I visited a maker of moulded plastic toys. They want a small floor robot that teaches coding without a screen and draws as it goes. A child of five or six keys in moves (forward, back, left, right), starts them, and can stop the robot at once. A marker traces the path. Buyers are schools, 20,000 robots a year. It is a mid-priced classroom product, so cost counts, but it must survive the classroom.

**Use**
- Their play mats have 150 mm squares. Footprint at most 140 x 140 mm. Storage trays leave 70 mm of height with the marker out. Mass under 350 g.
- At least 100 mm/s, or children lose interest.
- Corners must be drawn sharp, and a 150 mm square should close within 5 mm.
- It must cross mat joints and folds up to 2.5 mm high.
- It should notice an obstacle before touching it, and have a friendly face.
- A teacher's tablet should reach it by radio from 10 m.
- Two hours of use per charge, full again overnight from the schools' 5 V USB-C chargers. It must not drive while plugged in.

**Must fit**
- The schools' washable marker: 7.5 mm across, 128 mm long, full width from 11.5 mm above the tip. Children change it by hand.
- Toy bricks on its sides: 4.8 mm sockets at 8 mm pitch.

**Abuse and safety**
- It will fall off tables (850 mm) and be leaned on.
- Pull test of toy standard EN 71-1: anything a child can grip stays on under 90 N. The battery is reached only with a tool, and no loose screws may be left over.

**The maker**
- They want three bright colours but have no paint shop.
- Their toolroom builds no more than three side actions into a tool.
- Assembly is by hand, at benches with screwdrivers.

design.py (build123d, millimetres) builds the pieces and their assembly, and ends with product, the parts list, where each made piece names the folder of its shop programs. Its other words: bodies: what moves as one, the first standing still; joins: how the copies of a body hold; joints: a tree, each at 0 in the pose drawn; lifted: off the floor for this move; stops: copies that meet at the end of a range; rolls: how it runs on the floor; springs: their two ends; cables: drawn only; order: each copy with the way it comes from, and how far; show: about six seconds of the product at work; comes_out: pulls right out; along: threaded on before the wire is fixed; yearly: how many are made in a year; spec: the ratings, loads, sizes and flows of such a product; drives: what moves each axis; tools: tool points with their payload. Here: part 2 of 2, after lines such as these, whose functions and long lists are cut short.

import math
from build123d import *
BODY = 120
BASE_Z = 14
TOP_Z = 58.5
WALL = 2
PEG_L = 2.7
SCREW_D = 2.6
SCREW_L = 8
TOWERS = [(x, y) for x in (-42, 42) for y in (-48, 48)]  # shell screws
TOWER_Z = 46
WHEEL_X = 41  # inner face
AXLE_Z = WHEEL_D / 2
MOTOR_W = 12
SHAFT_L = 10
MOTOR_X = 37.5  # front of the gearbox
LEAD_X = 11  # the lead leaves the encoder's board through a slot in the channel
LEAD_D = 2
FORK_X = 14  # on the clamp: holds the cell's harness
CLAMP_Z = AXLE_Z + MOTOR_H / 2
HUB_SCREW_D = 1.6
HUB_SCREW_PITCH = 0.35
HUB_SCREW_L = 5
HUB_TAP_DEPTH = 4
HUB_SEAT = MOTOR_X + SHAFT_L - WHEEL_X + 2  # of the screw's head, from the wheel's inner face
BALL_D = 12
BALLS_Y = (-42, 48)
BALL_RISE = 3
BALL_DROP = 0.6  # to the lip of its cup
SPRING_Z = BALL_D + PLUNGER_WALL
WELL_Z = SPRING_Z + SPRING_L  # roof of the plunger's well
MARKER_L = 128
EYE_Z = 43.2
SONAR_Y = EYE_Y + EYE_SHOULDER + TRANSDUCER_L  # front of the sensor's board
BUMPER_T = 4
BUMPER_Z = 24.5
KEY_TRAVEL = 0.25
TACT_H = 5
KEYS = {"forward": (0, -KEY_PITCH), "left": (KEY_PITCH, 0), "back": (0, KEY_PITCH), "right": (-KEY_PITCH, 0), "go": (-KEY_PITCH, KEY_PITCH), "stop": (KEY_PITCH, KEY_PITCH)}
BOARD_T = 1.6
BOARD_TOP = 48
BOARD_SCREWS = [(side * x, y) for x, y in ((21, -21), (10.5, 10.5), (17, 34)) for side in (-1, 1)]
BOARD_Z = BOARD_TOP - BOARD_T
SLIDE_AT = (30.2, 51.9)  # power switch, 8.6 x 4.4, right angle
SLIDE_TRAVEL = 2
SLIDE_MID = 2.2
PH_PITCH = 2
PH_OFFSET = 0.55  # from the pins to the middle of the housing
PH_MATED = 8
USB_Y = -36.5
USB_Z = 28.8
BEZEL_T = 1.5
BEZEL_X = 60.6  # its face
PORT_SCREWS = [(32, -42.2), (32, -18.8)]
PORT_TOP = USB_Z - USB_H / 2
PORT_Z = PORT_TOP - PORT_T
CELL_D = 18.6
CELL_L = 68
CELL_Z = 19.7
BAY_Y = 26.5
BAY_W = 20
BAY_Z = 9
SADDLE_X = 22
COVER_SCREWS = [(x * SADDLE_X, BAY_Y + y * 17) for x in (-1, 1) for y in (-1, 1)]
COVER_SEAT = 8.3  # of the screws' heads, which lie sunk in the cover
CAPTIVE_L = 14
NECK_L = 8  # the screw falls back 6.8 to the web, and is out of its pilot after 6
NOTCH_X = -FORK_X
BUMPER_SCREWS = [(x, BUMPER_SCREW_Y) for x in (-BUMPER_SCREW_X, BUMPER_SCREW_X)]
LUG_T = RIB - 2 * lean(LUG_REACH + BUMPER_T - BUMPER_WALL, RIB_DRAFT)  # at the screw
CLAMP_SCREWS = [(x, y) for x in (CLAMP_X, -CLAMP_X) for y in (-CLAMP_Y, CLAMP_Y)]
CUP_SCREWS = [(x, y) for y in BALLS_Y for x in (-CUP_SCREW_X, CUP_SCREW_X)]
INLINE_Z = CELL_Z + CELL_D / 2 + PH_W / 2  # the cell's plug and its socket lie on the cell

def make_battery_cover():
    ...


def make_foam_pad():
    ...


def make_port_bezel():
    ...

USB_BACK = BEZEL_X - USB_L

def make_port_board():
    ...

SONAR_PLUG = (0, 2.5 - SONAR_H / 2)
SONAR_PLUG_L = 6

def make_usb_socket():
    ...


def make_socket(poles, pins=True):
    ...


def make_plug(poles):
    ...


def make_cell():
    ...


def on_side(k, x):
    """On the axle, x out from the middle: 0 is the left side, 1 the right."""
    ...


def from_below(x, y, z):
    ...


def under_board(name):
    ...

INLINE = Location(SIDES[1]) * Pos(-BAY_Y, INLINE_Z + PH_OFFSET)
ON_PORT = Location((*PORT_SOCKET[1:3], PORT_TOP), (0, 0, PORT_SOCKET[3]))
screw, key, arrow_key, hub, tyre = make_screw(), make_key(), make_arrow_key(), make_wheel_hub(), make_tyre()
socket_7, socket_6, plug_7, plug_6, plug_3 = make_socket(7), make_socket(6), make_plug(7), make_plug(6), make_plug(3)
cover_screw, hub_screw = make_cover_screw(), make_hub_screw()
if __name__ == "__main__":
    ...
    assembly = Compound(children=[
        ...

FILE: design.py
        under_board("sensor") * make_socket(4),  # Sensor socket-1
        under_board("sensor") * make_plug(4),  # Sensor plug-1
        under_board("cell") * make_socket(3),  # Power socket-1
        *[place * plug_3 for place in (under_board("cell"), INLINE)],  # Power plug
        *[place * socket_7 for place in (under_board("port"), ON_PORT)],  # Charge socket
        *[place * plug_7 for place in (under_board("port"), ON_PORT)],  # Charge plug
        INLINE * make_socket(3, pins=False),  # Harness socket-1
        Location((0, 0, PORT_Z)) * make_port_board(),  # Port board-1
        Location((USB_BACK, USB_Y, PORT_TOP), (0, 0, 90)) * make_usb_socket(),  # USB socket-1
        Location(Plane.YZ.offset(BEZEL_X - BEZEL_T)) * Pos(USB_Y, USB_Z) * make_port_bezel(),  # Port bezel-1
        Location((0, BAY_Y, CELL_Z), (0, 90, 0)) * make_cell(),  # Battery-1
        Location((0, BAY_Y, BAY_Z)) * make_battery_cover(),  # Battery cover-1
        Location((0, BAY_Y, BAY_Z)) * make_foam_pad(),  # Foam pad-1
        *[from_below(x, y, BASE_Z - WALL) * screw for x, y in CUP_SCREWS],  # Screw
        *[Location((x, y, BUMPER_Z + LUG_T / 2)) * screw for x, y in BUMPER_SCREWS],  # Screw
        *[Location((x, y, PORT_TOP)) * screw for x, y in PORT_SCREWS],  # Screw
        *[Location((x, y, CLAMP_Z + WALL)) * screw for x, y in CLAMP_SCREWS],  # Screw
        *[from_below(x, y, BOARD_Z) * screw for x, y in BOARD_SCREWS],  # Screw
        *[from_below(x, y, TOWER_Z - WALL) * screw for x, y in TOWERS],  # Screw
        *[from_below(x, y, COVER_SEAT) * cover_screw for x, y in COVER_SCREWS],  # Cover screw
        *[on_side(k, WHEEL_X + HUB_SEAT) * hub_screw for k in (0, 1)],  # Hub screw
    ])


def copies(name, first, last):
    return [f"{name}-{k}" for k in range(first, last + 1)]


def made(folder, material, finish):
    return {"folder": folder, "material": material, "finish": finish}


def bought(name, material, finish, grams):
    return {"bought": name, "material": material, "finish": finish, "grams": grams}


def plug_end(name, along=0):
    """Where a lead enters its plug under the main board."""
    return tuple((under_board(name) * Pos(along, -PH_OFFSET, PH_MATED)).position), (0, 0, 1)


def lead(d, colour, *way):
    """A lead through (point, direction) pairs."""
    return {"d": d, "finish": f"{colour} plastic", "through": [["chassis", list(point), list(heading)] for point, heading in way]}


def motor_leads(side, name):
    """From the encoder's board through the channel's slot and in one loop to the plug: the winding's two wires, and over them the encoder's four cores."""
    loop = [(LEAD_X, -27, 0, 0, -1, 0), (18.5, -34.5, 0, 1, 0, 0), (26, -27, 0, 0, 1, 0), (26, -20, 1, 0, 1, 0.3), (18.5, -12.5, 5, -1, 0, 0.3), (LEAD_X, -20, 7.5, 0, -1, 0.1)]
    return [lead(d, colour,
                 ((side * LEAD_X, -MOTOR_W / 2, low), (0, -1, 0)),
                 *[((side * x, y, low + z), (side * dx, dy, dz)) for x, y, z, dx, dy, dz in loop],
                 plug_end(name, side * pin * PH_PITCH))
            for low, pin, d, colour in ((17.5, 2.5, 1.1, "black"), (19, -2.5, 1.1, "red"), (21, 0, LEAD_D, "grey"))]


PURPLE, YELLOW, WHITE = "#5a35f5 plastic", "#fcb900 plastic", "white plastic"
GEARMOTOR = "micro metal gear motor N20, 6 V, 100 rpm, encoder, shaft end tapped M1.6 (special order)"
SONAR = "ultrasonic distance sensor module HC-SR04P, 3.3 V"
TACT = "tactile switch 6 x 6 x 5, surface mount, 1.6 N"
SLIDE = "slide switch SPDT, 8.6 x 4.4, 2 mm travel, lever 4, right angle"
MARKER = "washable felt-tip marker 7.5 x 128"
KEY_CAPS = [*copies("Arrow key", 1, 4), "Green key-1", "Red key-1"]
BOARD_SOCKETS = ["Motor socket-1", "Motor socket-2", "Sensor socket-1", "Power socket-1", "Charge socket-1"]
BOARD_PLUGS = ["Motor plug-1", "Motor plug-2", "Sensor plug-1", "Power plug-1", "Charge plug-1"]
MARKER_PARTS = ["Marker barrel-1", "Marker end-1", "Marker nib-1"]
FORK_Z = CLAMP_Z + WALL + 1.5
SQUARE = 150  # one field of the play mat
ABOVE, BELOW = [0, 0, 1], [0, 0, -1]

product = {
    "name": "Screen-free coding and drawing robot toy",
    "yearly": 20000,
    "pieces": {
        "Base": made("base", "ABS", PURPLE),
        "Band": made("band", "ABS", YELLOW),
        "Top": made("top", "ABS", WHITE),
        "Bumper": made("bumper", "ABS", YELLOW),
        "Bumper panel": made("bumper_panel", "PC", "#a2a2a2 plastic"),
        "Eye rim": made("eye_rim", "ABS", WHITE),
        "Eye mesh": made("eye_mesh", "fabric", "#c6c6c6 plastic"),
        "Arrow key": made("arrow_key", "ABS", WHITE),
        "Green key": made("key", "ABS", "#3f9c40 plastic"),
        "Red key": made("key", "ABS", "#c62a2e plastic"),
        "Wheel hub": made("wheel_hub", "ABS", WHITE),
        "Tyre": made("tyre", "TPE", "black rubber"),
        "Motor clamp": made("motor_clamp", "ABS", WHITE),
        "Ball cup": made("ball_cup", "acetal (POM)", WHITE),
        "Castor plunger": made("castor_plunger", "acetal (POM)", WHITE),
        "Castor spring": made("castor_spring", "stainless steel 304", "stainless steel"),
        "Power slider": made("power_slider", "ABS", YELLOW),
        "Battery cover": made("battery_cover", "ABS", PURPLE),
        "Port bezel": made("port_bezel", "ABS", WHITE),
        "Foam pad": made("foam_pad", "foam", "black foam"),
        "Pen tube": made("pen_tube", "ABS", "black plastic"),
        "Main board": made("main_board", "FR4", "green"),
        "Port board": made("port_board", "FR4", "green"),
        "Gearmotor": bought(GEARMOTOR, "steel", "zinc steel", 10.5),
        "Gearmotor shaft": {**bought(GEARMOTOR, "steel", "steel", 1.5),
                            "threads": [{"male": False, "d": HUB_SCREW_D, "pitch": HUB_SCREW_PITCH, "from": [0, 0, SHAFT_L], "to": [0, 0, SHAFT_L - HUB_TAP_DEPTH]}]},
        "Ultrasonic sensor board": bought(SONAR, "FR4", "#1c4f9c plastic", 4.5),
        "Ultrasonic transducer": bought(SONAR, "aluminium", "aluminium", 2),
        "Key switch": bought(TACT, "pa6", "black plastic", 0.25),
        "Key switch button": bought(TACT, "pom", "grey plastic", 0.034),
        "Power switch": bought(SLIDE, "zinc steel", "zinc steel", 0.37),
        "Power switch lever": bought(SLIDE, "pom", "black plastic", 0.04),
        "USB socket": bought("USB-C receptacle GCT USB4125, 6 pins, 5 V 3 A", "brass", "nickel", 0.6),
        "Motor socket": bought("JST PH board socket, 6 poles, 2 A", "pa6", WHITE, 0.3),
        "Motor plug": bought("JST PH plug, 6 poles, 2 A", "pa6", WHITE, 0.3),
        "Sensor socket": bought("JST PH board socket, 4 poles, 2 A", "pa6", WHITE, 0.2),
        "Sensor plug": bought("JST PH plug, 4 poles, 2 A", "pa6", WHITE, 0.2),
        "Power socket": bought("JST PH board socket, 3 poles, 2 A", "pa6", WHITE, 0.15),
        "Power plug": bought("JST PH plug, 3 poles, 2 A", "pa6", WHITE, 0.15),
        "Charge socket": bought("JST PH board socket, 7 poles, 2 A", "pa6", WHITE, 0.35),
        "Charge plug": bought("JST PH plug, 7 poles, 2 A", "pa6", WHITE, 0.35),
        "Harness socket": bought("PH in-line socket, 3 poles, 2 A", "pa6", WHITE, 0.2),
        "Battery": bought("lithium-ion battery 18650, 3.7 V 2.2 Ah, with protection board, thermistor and lead", "cell in steel can", "#2f7fd0 plastic", 48),
        "Marker barrel": bought(MARKER, "PP", WHITE, 5.5),
        "Marker end": bought(MARKER, "PP", "black plastic", 0.2),
        "Marker nib": bought(MARKER, "polyester fibre", "black", 0.05),
        "Castor ball": {"bought": f"BALL {BALL_D}"},
        "Screw": {"bought": f"TAPPING {SCREW_D}x{SCREW_L}"},
        "Hub screw": {**bought(f"pan-head machine screw M{HUB_SCREW_D} x {HUB_SCREW_L}, locking patch", "zinc steel", "zinc steel", 0.12),
                      "threads": [{"male": True, "d": HUB_SCREW_D, "pitch": HUB_SCREW_PITCH, "from": [0, 0, 0], "to": [0, 0, -HUB_SCREW_L]}]},
        "Cover screw": {**bought(f"captive thread-forming screw {SCREW_D} x {CAPTIVE_L}, plain neck", "zinc steel", "zinc steel", 0.6),
                        "threads": [{"male": True, "d": SCREW_D, "pitch": -1.17, "from": [0, 0, -NECK_L], "to": [0, 0, -CAPTIVE_L]}]},
    },
    "bodies": {
        "chassis": ["Base-1"],
        "left wheel": ["Gearmotor shaft-1", "Wheel hub-1", "Tyre-1", "Hub screw-1"],
        "right wheel": ["Gearmotor shaft-2", "Wheel hub-2", "Tyre-2", "Hub screw-2"],
        "plunger": ["Castor plunger-1"],
        "front ball": ["Castor ball-1"],
        "rear ball": ["Castor ball-2"],
        "marker": MARKER_PARTS,
        "power lever": ["Power switch lever-1", "Power slider-1"],
        **{f"{name} key": [cap, f"Key switch button-{k + 1}"] for k, (name, cap) in enumerate(zip(KEYS, KEY_CAPS))},
    },
    "joins": [
        *[[f"Wheel hub-{k}", f"Gearmotor shaft-{k}", "press"] for k in (1, 2)],
        *[[f"Tyre-{k}", f"Wheel hub-{k}", "press"] for k in (1, 2)],
        *[[cap, f"Key switch button-{k + 1}", "rests"] for k, cap in enumerate(KEY_CAPS)],  # each cap is free to lift KEY_LIFT off its button
        *[[part, "Main board-1", "solder"] for part in (*copies("Key switch", 1, 6), "Power switch-1", *BOARD_SOCKETS)],
        *[[plug, socket, "press"] for plug, socket in zip(BOARD_PLUGS, BOARD_SOCKETS)],  # friction locks, parted by hand
        ["Power plug-2", "Harness socket-1", "press"],
        ["Charge plug-2", "Charge socket-2", "press"],
        ["Power slider-1", "Power switch lever-1", "press"],
        *[[part, "Port board-1", "solder"] for part in ("USB socket-1", "Charge socket-2")],
        *[[f"Eye mesh-{k}", f"Eye rim-{k}", "glue"] for k in (1, 2)],
        ["Port bezel-1", "Base-1", "glue"],  # solvent cement
        ["Harness socket-1", "Battery-1", "rests"],  # loose on its lead, so that it comes out of the bay to be plugged
        ["Foam pad-1", "Battery cover-1", "glue"],  # self-adhesive
    ],
    "joints": [
        {"name": "left wheel", "type": "hinge", "on": "chassis", "moves": "left wheel", "at": [MOTOR_X, 0, AXLE_Z], "axis": [1, 0, 0]},
        {"name": "right wheel", "type": "hinge", "on": "chassis", "moves": "right wheel", "at": [-MOTOR_X, 0, AXLE_Z], "axis": [1, 0, 0]},
        {"name": "plunger", "type": "slide", "on": "chassis", "moves": "plunger", "at": [0, BALLS_Y[0], BASE_Z], "axis": ABOVE, "range": [-BALL_DROP, BALL_RISE], "lifted": True},
        *[{"name": name, "type": "ball", "on": on, "moves": name, "at": [0, y, BALL_D / 2], "axis": [1, 0, 0]} for name, on, y in zip(("front ball", "rear ball"), ("plunger", "chassis"), BALLS_Y)],
        # off the floor the marker also sinks 1.5 to its shoulder
        {"name": "marker", "type": "slide", "on": "chassis", "moves": "marker", "at": [0, 0, TOP_Z], "axis": ABOVE, "range": [0, TOP_Z], "comes_out": True},
        # off at 0, on at the other end
        {"name": "power", "type": "slide", "on": "chassis", "moves": "power lever", "at": [*SLIDE_AT, BOARD_TOP + SLIDE_MID], "axis": [-1, 0, 0], "range": [0, SLIDE_TRAVEL]},
        *[{"name": f"{name} key", "type": "slide", "on": "chassis", "moves": f"{name} key", "at": [x, y, BOARD_TOP + TACT_H], "axis": BELOW, "range": [0, KEY_TRAVEL]} for name, (x, y) in KEYS.items()],
    ],
    "stops": [{"joint": "plunger", "at": BALL_RISE, "between": ["Castor plunger-1", "Base-1"]}, {"joint": "plunger", "at": -BALL_DROP, "between": ["Castor ball-1", "Ball cup-1"]}],
    "springs": [{"copy": "Castor spring-1", "from": ["chassis", [0, BALLS_Y[0], WELL_Z]], "to": ["plunger", [0, BALLS_Y[0], SPRING_Z]]}],
    # 150:1 gearmotors on 3.7 V: their encoders hold 55 rpm, about 120 mm/s, at the 4 mN m of driving; they give 44 rpm at the rated torque, and peak is stall
    "drives": [{"joint": name, "by": [f"Gearmotor-{k}", f"Gearmotor shaft-{k}"], "rated": 0.02, "peak": 0.07, "speed": 330} for k, name in ((1, "left wheel"), (2, "right wheel"))],
    "tools": [{"on": "Marker nib-1", "at": [0, 0, 0], "payload_kg": 0.01}],  # the payload is the marker itself
    "rolls": {"along": [0, -1, 0], "wheels": [["left wheel", "Tyre-1"], ["right wheel", "Tyre-2"], ["front ball.turn", "Castor ball-1"], ["rear ball.turn", "Castor ball-2"]]},
    # Rails
    #   VBUS 5 V 0.4 A: USB socket to the charger on the port board; one core of the charge lead takes it to the main board, where it holds the robot off
    #   VBAT 3.7 V 1.5 A: protected cell, harness, and the fuse at the harness's socket; the charge lead and the two charge lamps join behind the fuse
    #   VSYS 3.7 V 1.1 A: through the MOSFET that the power switch works; feeds bridge and regulator
    #   +3V3 0.6 A: regulator; feeds controller, buzzer and status lamp
    #   +3V3_SENSE 22 mA: from +3V3 through a MOSFET that the controller opens when it sleeps; feeds encoders and ultrasonic sensor
    # Loads and inputs
    #   left and right motor, 0.25 A each at stall: bridges B and A of the TB6612, two cores of each motor lead
    #   encoders: four more cores of each motor lead, to the controller's pulse counters
    #   ultrasonic sensor: sensor lead, to its trigger and echo pins
    #   keys: on the main board; the red key also pulls the bridge's standby pin low, which cuts both drives
    "cables": [
        *motor_leads(1, "left motor"),
        *motor_leads(-1, "right motor"),
        # sensor lead, four cores
        lead(LEAD_D, "blue", ((0, SONAR_Y + BOARD_T + SONAR_PLUG_L, EYE_Z + SONAR_PLUG[1]), (0, 1, 0)), ((-3, -19, 34), (-0.1, 1, -0.3)), ((-3.5, -11, 25.5), (0, 0, -1)),
             ((-2.5, -19, 17.5), (0.1, -1, 0)), ((0, -27, 17.5), (0.3, -1, 0)), ((2.5, -34, 24.5), (0.1, 0, 1)), ((3, -27, 31), (0, 1, 0)), ((2, -19, 31), (-0.2, 1, 0)), plug_end("sensor")),
        # cell harness: plus, minus, thermistor; its loop in the bay lets the socket come 40 mm out of the opening
        lead(LEAD_D, "red", ((0, BAY_Y, INLINE_Z), (1, 0, 0)), ((12, BAY_Y - 5, INLINE_Z), (1, 0, 0)), ((18.5, BAY_Y + 1.5, INLINE_Z), (0, 1, 0)), ((12, BAY_Y + 8, 32), (-1, 0, 0.1)),
             ((NOTCH_X + 7, BAY_Y + 8, 34), (-1, 0, 0)), ((NOTCH_X, BAY_Y + 1, 34), (0, -1, 0)), ((NOTCH_X, BAY_Y - BAY_W / 2 - 1, 33.5), (0, -1, -0.2)),
             ((-FORK_X, 3, FORK_Z), (0, -1, 0)), ((-FORK_X, -3, FORK_Z), (0, -1, 0)), ((-22, -12, 32), (-1, 0, 0.3)), ((-30, -4, 36), (0, 1, 0.3)), ((-30, 4, 38), (0, 1, 0.2)),
             ((-22, 12, 40.5), (1, 0, 0.1)), ((-14, 4, 41.5), (0, -1, 0)), ((-21, -6, 38), (-1, -0.7, -0.5)), ((-29, -15, 32), (-0.5, -1, -0.1)), plug_end("cell")),
        # charge lead, seven cores: cell plus, two grounds, thermistor, 5 V and the two lamps
        lead(2.4, "black", (tuple((ON_PORT * Pos(0, -PH_OFFSET, PH_MATED)).position), (0, 0, 1)), ((24.5, -26.5, 42.5), (-1, 0.7, 0)), ((18, -16, 38), (-0.2, 1, -0.4)),
             ((19, 3, 34), (0, 1, -0.1)), ((27, 11, 33), (1, 0, -0.1)), ((35, 3, 31.3), (0, -1, -0.1)), ((33.5, -5, 30.8), (-0.3, -1, 0)), plug_end("port")),
        # the cell's own lead
        lead(1.4, "red", ((3 - CELL_L / 2, BAY_Y, CELL_Z + CELL_D / 2), (1, 0, 0.6)), ((-SADDLE_X, BAY_Y, INLINE_Z), (1, 0, 0)), ((-PH_MATED, BAY_Y, INLINE_Z), (1, 0, 0))),
    ],
    "order": [
        {"put": ["Base-1"]},
        {"put": ["Castor spring-1"], "from": BELOW, "travel": 20},
        {"put": ["Castor plunger-1"], "from": BELOW, "travel": 20},
        {"put": copies("Castor ball", 1, 2), "from": BELOW, "travel": 20},
        {"put": copies("Ball cup", 1, 2), "from": BELOW, "travel": 20},
        {"put": copies("Screw", 1, 4), "from": BELOW, "travel": 20},
        {"group": "bumper", "steps": [{"put": ["Bumper-1"]}, {"put": ["Bumper panel-1"], "from": [0, 1, 0], "travel": 15}]},
        {"put": ["@bumper"], "from": [0, -1, 0], "travel": 20},
        {"put": copies("Screw", 5, 6), "from": ABOVE, "travel": 30},
        {"put": ["Port bezel-1"], "from": [1, 0, 0], "travel": 15},
        {"group": "port", "steps": [{"put": ["Port board-1"]}, {"put": ["USB socket-1", "Charge socket-2"], "from": ABOVE, "travel": 10}]},
        {"put": ["@port"], "path": [[-3.5, 0, 0], [0, 0, 30]]},
        {"put": copies("Screw", 7, 8), "from": ABOVE, "travel": 30},
        {"put": ["Charge plug-2"], "from": ABOVE, "travel": 15},
        {"put": ["Gearmotor-1", "Gearmotor shaft-1"], "path": [[-10.5, 0, 0], [0, 0, 35]]},
        {"put": ["Gearmotor-2", "Gearmotor shaft-2"], "path": [[10.5, 0, 0], [0, 0, 35]]},
        {"group": "left wheel", "steps": [{"put": ["Wheel hub-1"]}, {"put": ["Tyre-1"], "from": [1, 0, 0], "travel": 25}]},  # each tyre is stretched over its drum
        {"put": ["@left wheel"], "from": [1, 0, 0], "travel": 30},  # a fork behind the gearbox takes the press
        {"group": "right wheel", "steps": [{"put": ["Wheel hub-2"]}, {"put": ["Tyre-2"], "from": [-1, 0, 0], "travel": 25}]},
        {"put": ["@right wheel"], "from": [-1, 0, 0], "travel": 30},
        {"put": copies("Motor clamp", 1, 2), "from": ABOVE, "travel": 30},
        {"put": copies("Screw", 9, 12), "from": ABOVE, "travel": 30},
        {"put": ["Hub screw-1"], "from": [1, 0, 0], "travel": 20},  # the wheel is held by hand meanwhile
        {"put": ["Hub screw-2"], "from": [-1, 0, 0], "travel": 20},
        {"put": ["Pen tube-1"], "from": ABOVE, "travel": 40},
        {"group": "eyes", "steps": [
            {"put": ["Ultrasonic sensor board-1", *copies("Ultrasonic transducer", 1, 2)]},
            {"put": copies("Eye rim", 1, 2), "from": [0, -1, 0], "travel": 10},
            {"put": copies("Eye mesh", 1, 2), "from": [0, -1, 0], "travel": 10}]},
        {"put": ["@eyes"], "from": ABOVE, "travel": 25},
        {"put": ["Band-1"], "from": ABOVE, "travel": 25},
        {"group": "board", "steps": [
            {"put": ["Main board-1"]},
            *[{"put": [f"Key switch-{k}", f"Key switch button-{k}"], "from": ABOVE, "travel": 10} for k in range(1, 7)],
            {"put": ["Power switch-1", "Power switch lever-1"], "from": ABOVE, "travel": 10},
            {"put": ["Power slider-1"], "from": [0, 1, 0], "travel": 10},
            {"put": BOARD_SOCKETS, "from": BELOW, "travel": 10}]},
        {"group": "top", "steps": [
            {"put": ["Top-1"]},
            {"put": KEY_CAPS, "from": BELOW, "travel": 20},
            {"put": ["@board"], "from": BELOW, "travel": 20},
            {"put": copies("Screw", 13, 18), "from": BELOW, "travel": 15},
            {"put": BOARD_PLUGS, "from": BELOW, "travel": 10}]},  # the plugs hang on their leads, and go in while the top stands open on the front edge
        {"put": ["@top"], "from": ABOVE, "travel": 30},
        {"put": copies("Screw", 19, 22), "from": BELOW, "travel": 45},
        # the harness goes through the notch before the shell is closed; its socket hangs out of the bay and takes the cell's plug there
        {"group": "cell", "steps": [{"put": ["Battery-1"]}, {"put": ["Harness socket-1"], "from": ABOVE, "travel": 10}, {"put": ["Power plug-2"], "from": [-1, 0, 0], "travel": 10}]},
        {"put": ["@cell"], "from": BELOW, "travel": 35},
        {"group": "cover", "steps": [{"put": ["Battery cover-1"]}, {"put": ["Foam pad-1"], "from": ABOVE, "travel": 10}]},
        {"put": ["@cover"], "from": BELOW, "travel": 15},
        {"put": copies("Cover screw", 1, 4), "from": BELOW, "travel": 20},  # each forms its thread through the cover's web on the way
        {"put": MARKER_PARTS, "from": ABOVE, "travel": TOP_Z + 5},
    ],
    "show": [
        {"move": {"marker": 30, "power": SLIDE_TRAVEL}, "seconds": 0.6},
        {"move": {"marker": 0}, "seconds": 0.6},
        *[{"move": {f"{name} key": depth}, "seconds": 0.2} for name in ("forward", "back", "go") for depth in (KEY_TRAVEL, 0)],
        {"move": {"roll": SQUARE}, "seconds": 1.8},
        {"move": {"roll": 0}, "seconds": 1.8},
    ],
    "spec": {"grams": 300, "size": [BODY + 2 * PEG_L, BODY + BUMPER_T, MARKER_L], "volts": 3.7, "watts": 1.5, "run_hours": 2, "drop_mm": 850},
}
